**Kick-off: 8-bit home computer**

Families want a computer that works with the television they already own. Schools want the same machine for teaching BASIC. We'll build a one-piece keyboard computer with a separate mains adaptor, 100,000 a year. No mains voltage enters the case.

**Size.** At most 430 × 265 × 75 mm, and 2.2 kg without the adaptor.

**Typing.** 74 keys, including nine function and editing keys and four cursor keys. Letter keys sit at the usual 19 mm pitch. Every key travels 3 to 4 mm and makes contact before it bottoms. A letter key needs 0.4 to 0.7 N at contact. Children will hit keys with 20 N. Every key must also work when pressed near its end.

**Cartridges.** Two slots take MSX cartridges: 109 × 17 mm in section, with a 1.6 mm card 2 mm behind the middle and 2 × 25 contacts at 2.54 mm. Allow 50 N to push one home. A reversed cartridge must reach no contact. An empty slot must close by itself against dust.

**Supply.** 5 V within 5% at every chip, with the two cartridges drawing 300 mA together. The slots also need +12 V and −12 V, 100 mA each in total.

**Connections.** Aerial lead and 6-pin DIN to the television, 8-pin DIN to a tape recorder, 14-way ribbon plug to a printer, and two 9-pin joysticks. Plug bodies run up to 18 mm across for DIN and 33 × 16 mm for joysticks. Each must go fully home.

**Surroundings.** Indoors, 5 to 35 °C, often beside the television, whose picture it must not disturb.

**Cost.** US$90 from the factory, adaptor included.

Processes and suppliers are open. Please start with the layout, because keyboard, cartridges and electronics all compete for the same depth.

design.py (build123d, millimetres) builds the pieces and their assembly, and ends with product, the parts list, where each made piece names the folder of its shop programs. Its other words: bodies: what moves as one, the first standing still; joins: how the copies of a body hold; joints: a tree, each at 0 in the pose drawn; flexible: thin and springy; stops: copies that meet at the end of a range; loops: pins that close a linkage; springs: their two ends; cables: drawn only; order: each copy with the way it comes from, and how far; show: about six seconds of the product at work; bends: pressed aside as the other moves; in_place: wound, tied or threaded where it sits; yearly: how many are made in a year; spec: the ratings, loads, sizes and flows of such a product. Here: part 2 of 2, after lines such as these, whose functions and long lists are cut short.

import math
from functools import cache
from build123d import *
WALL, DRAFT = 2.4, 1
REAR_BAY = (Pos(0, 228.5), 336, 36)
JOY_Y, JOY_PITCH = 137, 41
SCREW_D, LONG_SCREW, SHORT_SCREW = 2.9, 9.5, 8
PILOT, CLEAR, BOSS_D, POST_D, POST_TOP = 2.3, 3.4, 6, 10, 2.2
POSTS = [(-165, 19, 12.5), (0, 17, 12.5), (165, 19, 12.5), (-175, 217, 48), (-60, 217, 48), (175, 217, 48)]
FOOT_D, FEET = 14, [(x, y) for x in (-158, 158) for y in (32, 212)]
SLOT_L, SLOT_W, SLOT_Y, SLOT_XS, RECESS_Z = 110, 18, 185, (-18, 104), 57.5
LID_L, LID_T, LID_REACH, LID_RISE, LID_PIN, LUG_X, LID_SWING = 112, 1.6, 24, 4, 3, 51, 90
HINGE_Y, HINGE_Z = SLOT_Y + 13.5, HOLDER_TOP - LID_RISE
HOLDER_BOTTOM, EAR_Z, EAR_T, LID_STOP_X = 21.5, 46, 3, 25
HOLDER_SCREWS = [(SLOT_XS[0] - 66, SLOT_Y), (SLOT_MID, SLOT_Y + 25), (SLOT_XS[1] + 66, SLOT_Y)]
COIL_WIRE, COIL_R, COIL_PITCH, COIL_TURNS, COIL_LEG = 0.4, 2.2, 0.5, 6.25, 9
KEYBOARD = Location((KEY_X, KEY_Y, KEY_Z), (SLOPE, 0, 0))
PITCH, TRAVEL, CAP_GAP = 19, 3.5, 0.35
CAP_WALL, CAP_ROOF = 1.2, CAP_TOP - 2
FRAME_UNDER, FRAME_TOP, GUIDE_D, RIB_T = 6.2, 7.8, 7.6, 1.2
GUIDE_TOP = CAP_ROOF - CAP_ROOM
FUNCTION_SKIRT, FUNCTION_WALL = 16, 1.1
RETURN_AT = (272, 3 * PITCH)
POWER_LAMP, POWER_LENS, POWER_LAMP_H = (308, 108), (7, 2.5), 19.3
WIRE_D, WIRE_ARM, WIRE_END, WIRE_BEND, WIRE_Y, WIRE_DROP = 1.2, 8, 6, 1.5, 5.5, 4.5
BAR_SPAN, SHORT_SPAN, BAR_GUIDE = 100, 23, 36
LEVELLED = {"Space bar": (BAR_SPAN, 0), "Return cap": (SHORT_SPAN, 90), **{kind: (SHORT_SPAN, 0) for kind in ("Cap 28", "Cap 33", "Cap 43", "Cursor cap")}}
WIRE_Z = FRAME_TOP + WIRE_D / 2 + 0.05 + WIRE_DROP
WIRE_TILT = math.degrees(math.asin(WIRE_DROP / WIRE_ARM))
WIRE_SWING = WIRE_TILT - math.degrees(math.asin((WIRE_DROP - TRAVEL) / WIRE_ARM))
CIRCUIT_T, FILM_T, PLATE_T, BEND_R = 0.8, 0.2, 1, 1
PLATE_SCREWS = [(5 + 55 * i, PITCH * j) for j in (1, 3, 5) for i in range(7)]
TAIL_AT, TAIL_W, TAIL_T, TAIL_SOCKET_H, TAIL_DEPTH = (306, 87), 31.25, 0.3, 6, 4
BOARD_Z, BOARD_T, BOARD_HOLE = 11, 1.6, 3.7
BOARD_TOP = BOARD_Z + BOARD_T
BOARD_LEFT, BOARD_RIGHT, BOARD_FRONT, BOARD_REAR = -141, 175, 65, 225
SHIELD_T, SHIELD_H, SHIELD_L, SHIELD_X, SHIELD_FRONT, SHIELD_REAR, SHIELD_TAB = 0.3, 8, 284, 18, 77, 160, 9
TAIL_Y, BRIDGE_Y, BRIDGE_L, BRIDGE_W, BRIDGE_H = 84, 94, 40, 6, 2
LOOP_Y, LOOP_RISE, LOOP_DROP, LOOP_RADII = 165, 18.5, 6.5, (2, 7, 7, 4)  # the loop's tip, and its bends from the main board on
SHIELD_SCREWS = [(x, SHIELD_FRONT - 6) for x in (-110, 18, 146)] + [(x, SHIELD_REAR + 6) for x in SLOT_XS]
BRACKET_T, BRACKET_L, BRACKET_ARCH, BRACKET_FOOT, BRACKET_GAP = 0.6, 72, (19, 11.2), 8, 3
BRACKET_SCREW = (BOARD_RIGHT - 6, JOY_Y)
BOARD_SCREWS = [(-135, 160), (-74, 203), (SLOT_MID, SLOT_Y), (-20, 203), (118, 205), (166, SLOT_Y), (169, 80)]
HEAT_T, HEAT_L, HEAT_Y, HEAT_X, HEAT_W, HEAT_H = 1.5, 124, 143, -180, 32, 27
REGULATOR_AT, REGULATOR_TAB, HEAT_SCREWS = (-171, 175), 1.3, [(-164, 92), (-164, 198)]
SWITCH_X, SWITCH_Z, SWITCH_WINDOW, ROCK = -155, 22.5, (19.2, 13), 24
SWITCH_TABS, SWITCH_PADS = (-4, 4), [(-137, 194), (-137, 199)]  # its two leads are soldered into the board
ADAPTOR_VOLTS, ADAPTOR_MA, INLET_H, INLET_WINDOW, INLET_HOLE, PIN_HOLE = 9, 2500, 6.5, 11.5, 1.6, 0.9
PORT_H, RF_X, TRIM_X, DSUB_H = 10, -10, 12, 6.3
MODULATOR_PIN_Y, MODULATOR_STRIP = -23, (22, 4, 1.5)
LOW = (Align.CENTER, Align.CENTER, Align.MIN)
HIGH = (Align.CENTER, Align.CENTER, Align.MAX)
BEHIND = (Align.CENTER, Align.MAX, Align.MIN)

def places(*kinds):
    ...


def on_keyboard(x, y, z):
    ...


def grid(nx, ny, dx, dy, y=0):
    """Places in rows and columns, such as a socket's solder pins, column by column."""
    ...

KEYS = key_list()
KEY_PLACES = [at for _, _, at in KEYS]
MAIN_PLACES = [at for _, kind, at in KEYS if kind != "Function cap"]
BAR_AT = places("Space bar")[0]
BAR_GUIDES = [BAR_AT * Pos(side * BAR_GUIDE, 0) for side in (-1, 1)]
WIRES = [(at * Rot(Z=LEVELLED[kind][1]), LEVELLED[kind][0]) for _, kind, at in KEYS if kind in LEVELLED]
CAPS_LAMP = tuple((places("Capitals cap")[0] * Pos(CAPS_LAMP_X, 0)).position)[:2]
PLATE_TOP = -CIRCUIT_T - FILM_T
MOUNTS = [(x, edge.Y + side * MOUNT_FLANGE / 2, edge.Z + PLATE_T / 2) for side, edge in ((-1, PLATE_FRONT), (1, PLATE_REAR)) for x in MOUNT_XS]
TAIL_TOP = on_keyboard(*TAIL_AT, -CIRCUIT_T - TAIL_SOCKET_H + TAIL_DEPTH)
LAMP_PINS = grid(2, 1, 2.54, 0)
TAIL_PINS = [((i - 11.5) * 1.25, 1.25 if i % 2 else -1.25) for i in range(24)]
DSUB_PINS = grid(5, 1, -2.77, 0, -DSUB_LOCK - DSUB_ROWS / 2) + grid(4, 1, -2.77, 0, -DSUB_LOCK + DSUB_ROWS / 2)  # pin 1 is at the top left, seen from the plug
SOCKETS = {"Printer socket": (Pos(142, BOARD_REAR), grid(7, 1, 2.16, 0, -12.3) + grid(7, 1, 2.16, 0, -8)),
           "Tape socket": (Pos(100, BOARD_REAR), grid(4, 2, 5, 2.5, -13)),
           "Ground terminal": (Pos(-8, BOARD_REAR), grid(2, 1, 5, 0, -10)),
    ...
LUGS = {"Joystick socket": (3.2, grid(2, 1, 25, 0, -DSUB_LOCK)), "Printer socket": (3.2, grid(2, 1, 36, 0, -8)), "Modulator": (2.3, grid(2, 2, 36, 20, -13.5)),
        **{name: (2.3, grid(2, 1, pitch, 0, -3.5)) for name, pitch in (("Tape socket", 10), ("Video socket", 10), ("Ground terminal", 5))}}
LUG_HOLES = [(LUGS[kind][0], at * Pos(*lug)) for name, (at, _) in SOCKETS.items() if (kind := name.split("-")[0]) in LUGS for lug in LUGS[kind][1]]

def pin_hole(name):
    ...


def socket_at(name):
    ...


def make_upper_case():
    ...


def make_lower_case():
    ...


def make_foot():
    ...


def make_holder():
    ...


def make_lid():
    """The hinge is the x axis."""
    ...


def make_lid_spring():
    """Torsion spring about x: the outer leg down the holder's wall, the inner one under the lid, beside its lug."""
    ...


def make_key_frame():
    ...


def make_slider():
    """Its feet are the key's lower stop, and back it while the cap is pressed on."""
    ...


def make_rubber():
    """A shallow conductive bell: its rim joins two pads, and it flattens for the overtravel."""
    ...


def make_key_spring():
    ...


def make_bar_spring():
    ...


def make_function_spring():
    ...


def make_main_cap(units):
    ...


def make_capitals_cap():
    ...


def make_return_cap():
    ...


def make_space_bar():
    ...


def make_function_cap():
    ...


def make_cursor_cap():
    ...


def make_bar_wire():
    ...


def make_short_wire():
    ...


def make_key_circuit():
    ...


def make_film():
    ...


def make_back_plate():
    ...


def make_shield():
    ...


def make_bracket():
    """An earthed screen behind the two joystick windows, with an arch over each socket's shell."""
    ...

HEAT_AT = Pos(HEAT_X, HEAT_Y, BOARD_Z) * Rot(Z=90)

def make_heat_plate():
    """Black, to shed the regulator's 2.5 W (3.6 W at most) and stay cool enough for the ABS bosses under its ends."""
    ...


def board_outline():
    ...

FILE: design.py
def make_main_board():
    with BuildPart() as p:
        with BuildSketch() as s:
            Polygon(*board_outline(), align=None)
            fillet(s.vertices(), 2)
            with Locations(*SHIELD_SCREWS, *BOARD_SCREWS, BRACKET_SCREW):
                Circle(BOARD_HOLE / 2, mode=Mode.SUBTRACT)
            for hole, at in LUG_HOLES:
                with Locations(at):
                    Circle(hole / 2, mode=Mode.SUBTRACT)
            for name, (at, pins) in SOCKETS.items():
                with Locations(at), Locations(*pins):
                    Circle(pin_hole(name) / 2, mode=Mode.SUBTRACT)
            with Locations(*SWITCH_PADS):
                Circle(INLET_HOLE / 2, mode=Mode.SUBTRACT)
        extrude(amount=BOARD_T)
    return p.part


def solder_pins(pins, length=BOARD_T + 1, width=0.6):
    with BuildPart() as p:
        with Locations(*pins):
            Box(width, 0.6, length, align=HIGH)
    return p.part

def lugs(kind):
    hole, points = LUGS[kind]
    with BuildPart() as p:
        with Locations(*points):
            Box(hole - 0.3, 0.8, BOARD_T + 1, align=HIGH)
    return p.part


def mouth(height=PORT_H):
    return Plane.XZ.shift_origin((0, 0, height))


def make_cartridge_socket():
    """MSX slot: low card edge socket of 2 x 25 contacts at 2.54 mm, for a 1.6 mm card."""
    with BuildPart() as p:
        body = Box(72, 9.4, 11, align=LOW)
        with Locations((0, 0, body.box_height)):
            Box(66.2, 1.8, 7.5, align=HIGH, mode=Mode.SUBTRACT)
        chamfer(p.faces().sort_by(Axis.Z)[-1].inner_wires()[0].edges(), 0.8)
        add(solder_pins(SOCKETS["Cartridge socket-1"][1]))
    return p.part


def make_din_socket(name, angles):
    """DIN 45322 and 45326: a 12.5 mm plug shell, pins of 1.5 mm on a 7 mm circle."""
    with BuildPart() as p:
        Box(20, 16, 19, align=BEHIND)
        with BuildSketch(mouth()):
            Circle(6.8)
            Circle(5.8, mode=Mode.SUBTRACT)
            with Locations((0, 0), *[Rot(Z=a) * Pos(0, -3.5) for a in angles]):
                Circle(0.8)
        extrude(amount=9, mode=Mode.SUBTRACT)
        add([solder_pins(SOCKETS[name][1]), lugs(name)])
    return p.part


def d_shape(length, width):
    with BuildSketch() as s:
        Trapezoid(length, width, 80, rotation=180)
        fillet(s.vertices(), width / 4)
    return s.sketch


def make_joystick_socket():
    """D-sub DE-9 with pins: 2.77 x 2.84 mm, fixing centres and board locks at 25 mm."""
    with BuildPart() as p:
        Box(30.8, 12.5, 2 * DSUB_H, align=BEHIND)
        with BuildSketch(mouth(DSUB_H)):
            add(d_shape(18.2, 9))
            add(d_shape(17.4, 8.3), mode=Mode.SUBTRACT)
            with Locations(*grid(5, 1, 2.77, 0, 1.42), *grid(4, 1, 2.77, 0, -1.42)):
                Circle(0.5)
        extrude(amount=-6)
        with BuildSketch(mouth(DSUB_H)), GridLocations(25, 0, 2, 1):
            Circle(1.5)
        extrude(amount=4, mode=Mode.SUBTRACT)
        add([solder_pins(DSUB_PINS), lugs("Joystick socket")])
    return p.part


def make_printer_socket():
    """14-way micro ribbon socket, contacts at 2.16 mm."""
    with BuildPart() as p:
        with Locations((0, -5)):
            Box(44, 10, 15.5, align=BEHIND)
        with BuildSketch(mouth(PORT_H - 2)):
            add(d_shape(26, 11))
            Rectangle(17, 4, mode=Mode.SUBTRACT)
        extrude(amount=5)
        add([solder_pins(SOCKETS["Printer socket"][1]), lugs("Printer socket")])
    return p.part


def make_modulator():
    """UHF modulator with a phono socket (8.3 mm) and a channel trimmer."""
    with BuildPart() as p:
        Box(40, 26, 19, align=BEHIND)
        with BuildSketch(mouth()):
            with Locations((RF_X, 0)):
                Circle(4.15)
                Circle(1.6, mode=Mode.SUBTRACT)
            with Locations((TRIM_X, 0)):
                Circle(2)
        extrude(amount=-8)
        with Locations((0, MODULATOR_PIN_Y)):
            Box(*MODULATOR_STRIP, align=LOW, mode=Mode.SUBTRACT)
        add(lugs("Modulator"))
    return p.part


def make_modulator_strip():
    """The insulating strip through which the modulator's pins leave its can."""
    with BuildPart() as p:
        with Locations((0, MODULATOR_PIN_Y)):
            Box(*MODULATOR_STRIP, align=LOW)
        add(solder_pins(SOCKETS["Modulator"][1]))
    return p.part


def make_inlet():
    """DC jack for a 5.5 x 2.1 mm barrel plug (IEC 60130-10), centre positive."""
    with BuildPart() as p:
        Box(9, 14.4, 11, align=BEHIND)
        with BuildSketch(mouth(INLET_H)):
            Circle(3.2)
            Circle(1, mode=Mode.SUBTRACT)
        extrude(amount=9, mode=Mode.SUBTRACT)
        add(solder_pins(SOCKETS["Adaptor inlet"][1], width=1))
    return p.part


def make_ground_terminal():
    with BuildPart() as p:
        Box(9, 12, 14.5, align=BEHIND)
        with BuildSketch(mouth()):
            Circle(4)
        extrude(amount=-8)
        add([solder_pins(SOCKETS["Ground terminal"][1]), lugs("Ground terminal")])
    return p.part


def make_regulator_plug():
    # A 2.5 mm header and its plug as one piece; the plug goes on once the board is screwed down
    pins = SOCKETS["Regulator plug"][1]
    with BuildPart() as p:
        Box(2.5 * len(pins) + 2.4, 5.8, 10, align=LOW)
        add(solder_pins(pins))
    return p.part


def make_voltage_trimmer():
    """It sets the regulator's 5 V, from above."""
    with BuildPart() as p:
        Box(7, 7, 5, align=LOW)
        with Locations((0, 0, 5)):
            Box(3, 0.6, 0.8, align=HIGH, mode=Mode.SUBTRACT)
        add(solder_pins(SOCKETS["Voltage trimmer"][1]))
    return p.part


def make_tail_socket():
    """Upright socket for a 24-way flat cable at 1.25 mm."""
    with BuildPart() as p:
        Box(TAIL_W + 4, 5, TAIL_SOCKET_H, align=LOW)
        with Locations((0, 0, TAIL_SOCKET_H)):
            Box(TAIL_W, TAIL_T - 0.02, TAIL_DEPTH, align=HIGH, mode=Mode.SUBTRACT)
        add(solder_pins(TAIL_PINS, BOARD_T + 0.6))
    return p.part


def make_flat_cable():
    """144 long, to be plugged in while the top stands on its right end. It then rolls onto the shield in one loop, short of the holder."""
    turn = on_keyboard(*TAIL_AT, -CIRCUIT_T - TAIL_SOCKET_H - LOOP_DROP)
    start, low = (TAIL_Y, BOARD_TOP + TAIL_SOCKET_H - TAIL_DEPTH), BOARD_TOP + SHIELD_H + SHIELD_T + TAIL_T
    with BuildPart() as p:
        with BuildLine(Plane.YZ) as path:
            FilletPolyline(start, (TAIL_Y, BOARD_TOP + SHIELD_H + BRIDGE_H - TAIL_T), (LOOP_Y, low), (LOOP_Y, low + LOOP_RISE),
                           (turn.Y, turn.Z), (TAIL_TOP.Y, TAIL_TOP.Z), radius=LOOP_RADII)
        with BuildSketch(Plane((0, *start))):
            Rectangle(TAIL_W, TAIL_T)
        sweep(path=path.wire())
    return p.part


def make_power_lamp():
    with BuildPart() as p:
        Box(*POWER_LENS, POWER_LAMP_H, align=LOW)
        add(solder_pins(LAMP_PINS, CIRCUIT_T + 0.8))
    return p.part


def make_capitals_lamp():
    with BuildPart() as p:
        Cylinder(2, 9, align=LOW)
        Cylinder(1.5, CAP_ROOF - 5, align=LOW)
        fillet(p.edges().sort_by(Axis.Z)[-1], 1.4)
        add(solder_pins(LAMP_PINS, CIRCUIT_T + 0.8))
    return p.part


def make_regulator():
    """TO-220, lying on its tab, with the hole at the origin."""
    with BuildPart() as p:
        with Locations((-2.8, 0)):
            Box(15.4, 10, REGULATOR_TAB, align=(Align.MIN, Align.CENTER, Align.MIN))
        with Locations((8, 0)):
            Box(9.2, 10, 4.5, align=LOW)
        with Locations((16, 0, 2.5)), GridLocations(0, 2.54, 1, 3):
            Box(8, 0.8, 0.5)
        Cylinder(1.85, 4, mode=Mode.SUBTRACT)
    return p.part


def make_switch():
    """Snap-in rocker switch with two 4.8 mm tabs: the panel's face is y = 0."""
    with BuildPart() as p:
        Box(21, 2, 15, align=(Align.CENTER, Align.MIN, Align.CENTER))
        Box(19, 12, 12.8, align=(Align.CENTER, Align.MAX, Align.CENTER))
        with BuildSketch(), Locations((0, -WALL - 0.05)):
            Polygon((-10, 0), (-9.4, -4), (9.4, -4), (10, 0), align=None)
        extrude(amount=2.5, both=True)
        Box(15.4, 12, 10.4, mode=Mode.SUBTRACT)
        with Locations(*[(x, -15) for x in SWITCH_TABS]):
            Box(0.8, 6, 4.8)
    return p.part


def make_rocker():
    with BuildPart() as p:
        with BuildSketch():
            Circle(7.5)
            Polygon((-8, -2.5), (8, -2.5), (8, 5), (0, 3.5), (-8, 5), align=None, mode=Mode.INTERSECT)
        extrude(amount=5.1, both=True)
    return p.part


def make_screw(d, length):
    """Pan-head thread-forming screw."""
    with BuildPart() as p:
        with BuildSketch(Plane.XZ):
            Polygon((0, -length), (0.1 * d, -length), (d / 2, 0.8 * d - length), (d / 2, 0), (0.95 * d, 0),
                    (0.95 * d, 0.48 * d), (0.62 * d, 0.83 * d), (0, 0.83 * d), align=None)
        revolve()
    return p.part


def make_regulator_screw():
    """ISO 7045 M3 x 6."""
    with BuildPart() as p:
        Cylinder(2.8, 2.4, align=LOW)
        fillet(p.edges().sort_by(Axis.Z)[-1], 1.2)
        Cylinder(1.5, 6, align=HIGH)
    return p.part


def make_regulator_nut():
    """ISO 4032 M3."""
    with BuildPart() as p:
        with BuildSketch():
            RegularPolygon(5.5 / 2, 6, major_radius=False)
            Circle(1.5, mode=Mode.SUBTRACT)
        extrude(amount=2.4)
    return p.part


UNDER = Rot(X=180)

SWITCH_AT = REAR_BAY[0] * Pos(SWITCH_X, 0, SWITCH_Z)

REGULATOR_PLACE = Pos(*REGULATOR_AT, BOARD_Z + HEAT_T)
WIRE_PLACE = Pos(0, WIRE_Y, WIRE_Z) * Rot(X=WIRE_TILT)
COIL_X = -LUG_X - 0.9 - COIL_PITCH * COIL_TURNS
BOARD_SEATS = [*[(at, BOARD_TOP) for at in BOARD_SCREWS], *[(at, BOARD_TOP + SHIELD_T) for at in SHIELD_SCREWS], (BRACKET_SCREW, BOARD_TOP + BRACKET_T),
               *[(at, BOARD_Z + HEAT_T) for at in HEAT_SCREWS]]

if __name__ == "__main__":
    slider, rubber, lid, lid_spring, foot = make_slider(), make_rubber(), make_lid(), make_lid_spring(), make_foot()
    key_spring, bar_spring, function_spring = make_key_spring(), make_bar_spring(), make_function_spring()
    caps = {units: make_main_cap(units) for units in (1, 1.25, 1.5, 1.75, 2.25)}
    function_cap, cursor_cap, short_wire = make_function_cap(), make_cursor_cap(), make_short_wire()
    joystick_socket, cartridge_socket, tail_socket = make_joystick_socket(), make_cartridge_socket(), make_tail_socket()
    long_screw, short_screw, plate_screw = make_screw(SCREW_D, LONG_SCREW), make_screw(SCREW_D, SHORT_SCREW), make_screw(2, 6)
    assembly = Compound(children=[
        Location() * make_lower_case(),  # Lower case-1
        Location() * make_upper_case(),  # Upper case-1
        *[Pos(*at) * foot for at in FEET],  # Foot
        *[Pos(x, y, top - POST_TOP) * UNDER * long_screw for x, y, top in POSTS],  # Case screw
        Location() * make_holder(),  # Cartridge holder-1
        *[Pos(x, HINGE_Y, HINGE_Z) * lid for x in SLOT_XS],  # Lid
        *[Pos(x + COIL_X, HINGE_Y, HINGE_Z) * lid_spring for x in SLOT_XS],  # Lid spring
        *[Pos(*at, EAR_Z - EAR_T) * UNDER * long_screw for at in HOLDER_SCREWS],  # Holder screw
        KEYBOARD * make_key_frame(),  # Key frame-1
        *[KEYBOARD * at * slider for at in KEY_PLACES + BAR_GUIDES],  # Slider
        *[KEYBOARD * at * rubber for at in KEY_PLACES],  # Contact rubber
        *[KEYBOARD * at * Pos(Z=FRAME_TOP) * key_spring for at in MAIN_PLACES],  # Key spring
        *[KEYBOARD * at * Pos(Z=FRAME_TOP) * function_spring for at in places("Function cap")],  # Function spring
        *[KEYBOARD * at * Pos(Z=FRAME_TOP) * bar_spring for at in BAR_GUIDES],  # Bar spring
        *[KEYBOARD * at * caps[1] for at in places("Cap 19")],  # Cap 19
        *[KEYBOARD * at * caps[1.25] for at in places("Cap 24")],  # Cap 24
        *[KEYBOARD * at * caps[1.5] for at in places("Cap 28")],  # Cap 28
        *[KEYBOARD * at * caps[1.75] for at in places("Cap 33")],  # Cap 33
        *[KEYBOARD * at * caps[2.25] for at in places("Cap 43")],  # Cap 43
        KEYBOARD * places("Capitals cap")[0] * make_capitals_cap(),  # Capitals cap-1
        KEYBOARD * Pos(*RETURN_AT) * make_return_cap(),  # Return cap-1
        KEYBOARD * BAR_AT * make_space_bar(),  # Space bar-1
        *[KEYBOARD * at * function_cap for at in places("Function cap")],  # Function cap
        *[KEYBOARD * at * cursor_cap for at in places("Cursor cap")],  # Cursor cap
        KEYBOARD * BAR_AT * WIRE_PLACE * make_bar_wire(),  # Bar wire-1
        *[KEYBOARD * at * WIRE_PLACE * short_wire for at, span in WIRES if span == SHORT_SPAN],  # Short wire
        KEYBOARD * Pos(Z=-CIRCUIT_T) * make_key_circuit(),  # Key circuit-1
        KEYBOARD * Pos(*POWER_LAMP) * make_power_lamp(),  # Power lamp-1
        KEYBOARD * Pos(*CAPS_LAMP) * make_capitals_lamp(),  # Capitals lamp-1
        KEYBOARD * Pos(Z=PLATE_TOP) * make_film(),  # Insulating film-1
        Location() * make_back_plate(),  # Back plate-1
        *[KEYBOARD * Pos(*at, PLATE_TOP - PLATE_T) * UNDER * plate_screw for at in PLATE_SCREWS],  # Plate screw
        *[Pos(x, y, z - PLATE_T) * UNDER * long_screw for x, y, z in MOUNTS],  # Keyboard screw
        KEYBOARD * Pos(*TAIL_AT, -CIRCUIT_T) * Rot(Y=180) * tail_socket,  # Keyboard socket-1
        socket_at("Keyboard socket") * tail_socket,  # Keyboard socket-2
        Pos(X=TAIL_TOP.X) * make_flat_cable(),  # Flat cable-1
        Pos(Z=BOARD_Z) * make_main_board(),  # Main board-1
        *[socket_at(f"Cartridge socket-{i}") * cartridge_socket for i in (1, 2)],  # Cartridge socket
        *[socket_at(f"Joystick socket-{i}") * joystick_socket for i in (1, 2)],  # Joystick socket
        socket_at("Printer socket") * make_printer_socket(),  # Printer socket-1
        socket_at("Tape socket") * make_din_socket("Tape socket", range(-135, 136, 45)),  # Tape socket-1
        socket_at("Video socket") * make_din_socket("Video socket", range(-120, 121, 60)),  # Video socket-1
        socket_at("Ground terminal") * make_ground_terminal(),  # Ground terminal-1
        socket_at("Modulator") * make_modulator(),  # Modulator-1
        socket_at("Modulator") * make_modulator_strip(),  # Modulator strip-1
        socket_at("Adaptor inlet") * make_inlet(),  # Adaptor inlet-1
        socket_at("Regulator plug") * make_regulator_plug(),  # Regulator plug-1
        socket_at("Voltage trimmer") * make_voltage_trimmer(),  # Voltage trimmer-1
        Pos(Z=BOARD_TOP) * make_shield(),  # Shield-1
        Pos(BOARD_RIGHT, JOY_Y, BOARD_TOP) * Rot(Z=-90) * make_bracket(),  # Port bracket-1
        HEAT_AT * make_heat_plate(),  # Heat plate-1
        REGULATOR_PLACE * make_regulator(),  # Regulator-1
        REGULATOR_PLACE * Pos(Z=REGULATOR_TAB) * make_regulator_screw(),  # Regulator screw-1
        Pos(*REGULATOR_AT, BOARD_Z) * UNDER * make_regulator_nut(),  # Regulator nut-1
        *[Pos(*at, z) * short_screw for at, z in BOARD_SEATS],  # Board screw
        SWITCH_AT * make_switch(),  # Switch-1
        SWITCH_AT * Rot(Z=-ROCK / 2) * make_rocker(),  # Rocker-1
    ])

def copies(name, count):
    return [f"{name}-{i + 1}" for i in range(count)]


def way(at, *direction):
    """A direction of the keyboard's frame, or of a key's, in the product's."""
    return list((KEYBOARD * at * Pos(*direction)).position - (KEYBOARD * at).position)


def spot(at, *point):
    return list((KEYBOARD * at * Pos(*point)).position)


def made(folder, material, finish, **more):
    return {"folder": folder, "material": material, "finish": finish, **more}


def bought(name, finish, material, grams):
    return {"bought": name, "finish": finish, "material": material, "grams": grams}


DARK, LIGHT, ZINC = "#3a3a3d plastic", "#e6e4dc plastic", "galvanised steel DX51D"
UP, DOWN = way(Pos(), 0, 0, 1), way(Pos(), 0, 0, -1)
CAP_KINDS = sorted({kind for _, kind, _ in KEYS})
bodies, joins, joints, stops, springs, loops, bends = {"case": ["Lower case-1"]}, [], [], [], [], [], []
caps_on, wires_in = [], []
for i, (legend, kind, at) in enumerate(KEYS):
    before = [k for _, k, _ in KEYS[:i + 1]]
    name = f"key {legend.lower()}" if legend.isalnum() and legend not in ("SHIFT", "CODE") else f"key no {i + 1}"
    cap, tip, functions = f"{kind}-{before.count(kind)}", f"Contact rubber-{i + 1}", before.count("Function cap")
    coil, seat = (f"Function spring-{functions}", FUNCTION_SKIRT) if kind == "Function cap" else (f"Key spring-{i + 1 - functions}", CAP_ROOF)
    stems = [(f"Slider-{i + 1}", coil, at)]
    if kind == "Space bar":
        stems += [(f"Slider-{len(KEYS) + j + 1}", f"Bar spring-{j + 1}", guide) for j, guide in enumerate(BAR_GUIDES)]
    caps_on.append(cap)
    bodies[name] = [cap, tip] + [stem for stem, _, _ in stems]
    joins += [[tip, stems[0][0], "press"]] + [[cap, stem, "press"] for stem, _, _ in stems]
    joints.append({"name": name, "type": "slide", "on": "case", "moves": name, "at": spot(at, 0, 0, GUIDE_TOP), "axis": DOWN, "range": [0, TRAVEL]})
    stops += [{"joint": name, "at": 0, "between": [stems[0][0], "Key frame-1"]}, {"joint": name, "at": TRAVEL, "between": [stems[0][0], "Key circuit-1"]}]
    springs += [{"copy": coil, "from": ["case", spot(on, 0, 0, FRAME_TOP)], "to": [name, spot(on, 0, 0, seat)]} for _, coil, on in stems]
    bends.append([tip, "Key circuit-1"])
    if kind in LEVELLED:
        wire = "Bar wire-1" if kind == "Space bar" else f"Short wire-{sum(k in LEVELLED and k != 'Space bar' for k in before)}"
        link, at = name.replace("key", "wire"), at * Rot(Z=LEVELLED[kind][1])
        bodies[link] = [wire]
        joins.append([cap, wire, "snap"])
        joints.append({"name": link, "type": "hinge", "on": name, "moves": link, "at": spot(at * WIRE_PLACE, 0, 0, 0), "axis": way(at, -1, 0, 0), "range": [0, WIRE_SWING]})
        loops.append({"between": ["case", link], "type": "slot", "at": spot(at * WIRE_PLACE, 0, -WIRE_ARM, 0), "axis": way(at, 1, 0, 0), "along": way(at, 0, 1, 0)})
        wires_in.append({"put": [wire], "path": [way(at, 0, 3, 0), way(at, 0, 0, 20)]})
for i, x in enumerate(SLOT_XS, 1):
    name, x = f"lid {i}", x + COIL_X
    bodies[name] = [f"Lid-{i}"]
    joints.append({"name": name, "type": "hinge", "on": "case", "moves": name, "at": [x, HINGE_Y, HINGE_Z], "axis": [1, 0, 0], "range": [0, LID_SWING]})
    stops += [{"joint": name, "at": 0, "between": [f"Lid-{i}", "Upper case-1"]}, {"joint": name, "at": LID_SWING, "between": [f"Lid-{i}", "Cartridge holder-1"]}]
    springs.append({"copy": f"Lid spring-{i}", "from": ["case", [x, HINGE_Y + COIL_R, HINGE_Z - COIL_LEG]],
                    "to": [name, [x + COIL_PITCH * COIL_TURNS, HINGE_Y - COIL_LEG, HINGE_Z + COIL_R]]})
bodies["rocker"] = ["Rocker-1"]
joints.append({"name": "power", "type": "hinge", "on": "case", "moves": "rocker", "at": list(SWITCH_AT.position), "axis": [0, 0, 1], "range": [0, ROCK],
               "holds_by": ["Switch-1", "Rocker-1"]})
ON_BOARD = [name if name[-1].isdigit() else f"{name}-{2 if name == 'Keyboard socket' else 1}" for name in SOCKETS] + ["Modulator strip-1"]
joins += [[name, "Main board-1", "solder"] for name in ON_BOARD]
joins += [[name, "Key circuit-1", "solder"] for name in ("Power lamp-1", "Capitals lamp-1", "Keyboard socket-1")]
joins += [["Flat cable-1", name, "press"] for name in copies("Keyboard socket", 2)]  # spring contacts grip it
joins += [[name, "Lower case-1", "glue"] for name in copies("Foot", len(FEET))] + [["Switch-1", "Lower case-1", "snap"]]


def lead(finish, start, leaves, end):
    """A wire from a terminal to the main board."""
    return {"d": 1.3, "finish": finish, "through": [["case", list(start.position), leaves], ["case", list(end.position), [0, 0, -1]]]}


# The switch's leads end in push-on sleeves, which aren't drawn
cables = [lead("red plastic", SWITCH_AT * Pos(x, -18), [0, -1, 0], Pos(*pad, BOARD_TOP)) for x, pad in zip(SWITCH_TABS, SWITCH_PADS)]
cables += [lead(colour, REGULATOR_PLACE * Pos(20, 2.54 * (pin - 1), 2.5), [1, 0, 0], socket_at("Regulator plug") * Pos(*SOCKETS["Regulator plug"][1][pin], 10))
           for pin, colour in enumerate(("white plastic", "orange plastic", "red plastic"))]  # adjustment, output, input
ABOVE, BELOW = [0, 0, 1], [0, 0, -1]
put = lambda names, side, travel=30: {"put": names, "from": side, "travel": travel}
board_screws = copies("Board screw", len(BOARD_SEATS))

product = {
    "name": "8-bit home computer", "yearly": 100000,
    "pieces": {
        "Lower case": made("lower_case", "ABS", DARK), "Upper case": made("upper_case", "ABS", DARK),
        "Foot": made("foot", "felt", "black felt"),
        "Cartridge holder": made("holder", "ABS", "black plastic"), "Lid": made("lid", "ABS", DARK),
        "Lid spring": made("lid_spring", "spring steel", "steel", flexible=True),
        "Key frame": made("key_frame", "ABS", "black plastic"), "Slider": made("slider", "acetal (POM)", "white plastic"),
        "Contact rubber": made("rubber", "silicone", "black rubber"),  # carbon-filled, conductive grade
        **{name: made(name.lower().replace(" ", "_"), "spring steel", "steel") for name in ("Key spring", "Function spring", "Bar spring")},
        **{name: made(name.lower().replace(" ", "_"), "ABS", LIGHT) for name in CAP_KINDS},
        **{name: made(name.lower().replace(" ", "_"), "stainless steel 304", "stainless steel") for name in ("Bar wire", "Short wire")},
        "Key circuit": made("key_circuit", "FR4", "green"), "Main board": made("main_board", "FR4", "green"),
        "Insulating film": made("film", "PET", "white plastic"),
        "Back plate": made("back_plate", ZINC, "zinc steel"), "Port bracket": made("bracket", ZINC, "zinc steel"),
        "Shield": made("shield", "aluminium 5052-H32", "aluminium"),
        "Heat plate": made("heat_plate", "aluminium 5052-H32", "black anodised aluminium"),
        "Regulator screw": {"bought": "ISO7045 M3x6"}, "Regulator nut": {"bought": "ISO4032 M3"},
        **{name: {"bought": f"TAPPING {SCREW_D}x{LONG_SCREW}"} for name in ("Case screw", "Holder screw", "Keyboard screw")},
        "Board screw": {"bought": f"TAPPING {SCREW_D}x{SHORT_SCREW}"}, "Plate screw": {"bought": "TAPPING 2x6"},
        "Power lamp": bought("LED 2.5 x 7 green 20 mA on a spacer", "green plastic", "acrylic", 0.4),
        "Capitals lamp": bought("LED 3 mm red 20 mA on a spacer", "red plastic", "acrylic", 0.2),
        "Keyboard socket": bought("flat cable socket 24-way 1.25 mm", "white plastic", "PA6", 1.5),
        "Flat cable": {**bought("flat flexible cable 24-way 1.25 mm, 144 long", "white plastic", "PET", 2), "flexible": True},
        "Cartridge socket": bought("card edge socket 50-way 2.54 mm", "black plastic", "PBT-GF30", 14),
        "Joystick socket": bought("D-sub connector 9-pin male, right angle, with board locks", "black plastic", "PBT-GF30", 8),
        "Printer socket": bought("micro ribbon socket 14-way, right angle, with board locks", "steel", "PBT-GF30", 14),
        "Tape socket": bought("DIN socket 8-pin, right angle", "black plastic", "PBT-GF30", 7),
        "Video socket": bought("DIN socket 6-pin, right angle", "black plastic", "PBT-GF30", 7),
        "Ground terminal": bought("screw terminal for boards", "nickel", "brass C360", 5),
        "Modulator": bought("UHF modulator channel 36, 5 V 20 mA", "zinc steel", "steel DC01", 24),
        "Modulator strip": bought("UHF modulator channel 36, 5 V 20 mA", "black plastic", "PBT-GF30", 1),
        "Adaptor inlet": bought("DC jack 5.5 x 2.1 mm 2.5 A, right angle", "black plastic", "PBT-GF30", 1.5),
        "Regulator plug": bought("connector 3-way 2.5 mm 3 A", "white plastic", "PA6", 1),
        "Voltage trimmer": bought("trimmer 200 ohm, single-turn, set from above", "white plastic", "PBT-GF30", 0.5),
        "Regulator": bought("voltage regulator LM317 TO-220 adjustable 1.5 A", "black plastic", "copper", 2),
        **{name: bought("rocker switch single-pole 3 A, snap-in", "black plastic", "PA6", 3) for name in ("Switch", "Rocker")}},
    "bodies": bodies, "joins": joins, "joints": joints, "stops": stops, "springs": springs, "loops": loops, "bends": bends, "cables": cables,
    "order": [
        {"put": ["Lower case-1"]},
        put(["Switch-1", "Rocker-1"], [0, 1, 0]),
        {"group": "cooler", "steps": [{"put": ["Heat plate-1"]}, put(["Regulator-1"], ABOVE), put(["Regulator screw-1"], ABOVE), put(["Regulator nut-1"], BELOW)]},
        put(["@cooler"], ABOVE, 50), put(board_screws[-2:], ABOVE, 50),
        {"group": "board", "steps": [{"put": ["Main board-1"]}, put(ON_BOARD, ABOVE)]},
        {"put": ["@board"], "path": [[0, 0, 1.2], [0, -9, 0], [0, 0, 50]]},
        put(["Port bracket-1", "Shield-1"], ABOVE, 50), put(board_screws[:-2], ABOVE, 50),
        {"put": ["Flat cable-1"], "in_place": "threaded"},  # into the main board's socket, then under the shield's bridge
        {"group": "circuit", "steps": [{"put": ["Key circuit-1"]}, put(["Power lamp-1", "Capitals lamp-1"], UP), put(["Keyboard socket-1"], DOWN)]},
        {"group": "keyboard", "steps": [
            {"put": ["Key frame-1"]}, put(copies("Slider", len(KEYS) + 2), DOWN), put(copies("Contact rubber", len(KEYS)), DOWN),
            put(["@circuit"], DOWN), put(["Insulating film-1"], DOWN), put(["Back plate-1"], DOWN), put(copies("Plate screw", len(PLATE_SCREWS)), DOWN),
            # The wires lie in their saddles; one full stroke seats a cap's peg and clicks its wire in
            *wires_in, put([spring["copy"] for spring in springs[:-2]], UP), put(caps_on[:-4], UP), *[put([cap], UP) for cap in caps_on[-4:]]]},
        *[{"group": f"lid {i}", "steps": [{"put": [f"Lid-{i}"]}, put([f"Lid spring-{i}"], [-1, 0, 0], 15)]} for i in (1, 2)],
        {"group": "slots", "steps": [{"put": ["Cartridge holder-1"]}, put(["@lid 1"], ABOVE), put(["@lid 2"], ABOVE)]},
        {"group": "top", "steps": [
            {"put": ["Upper case-1"]}, put(["@slots"], BELOW, 50), put(copies("Holder screw", len(HOLDER_SCREWS)), BELOW, 40),
            put(["@keyboard"], BELOW, 60), put(copies("Keyboard screw", len(MOUNTS)), BELOW, 40)]},
        # The flat cable is pushed into the keyboard's socket by hand while the top stands on its right end
        put(["@top"], ABOVE, 60), put(copies("Case screw", len(POSTS)), BELOW, 60), put(copies("Foot", len(FEET)), BELOW, 10)],
    "show": [{"move": {"lid 1": LID_SWING, "lid 2": LID_SWING}, "seconds": 0.8}, {"move": {"lid 1": 0, "lid 2": 0}, "seconds": 0.5},
             {"move": {"power": ROCK}, "seconds": 0.4}, {"light": True, "seconds": 0.5},
             *[{"move": {f"key {legend}": depth}, "seconds": 0.3} for legend in ("f5", "r", "u", "n", "return", "space", "right") for depth in (TRAVEL, 0)]],
    "spec": {"size": [384, 237, 65.5], "grams": 1900, "volts": ADAPTOR_VOLTS, "watts": 7,
             "work": [{"drive": "key a", "by": "finger", "out": "key a", "travel": TRAVEL}]},
}
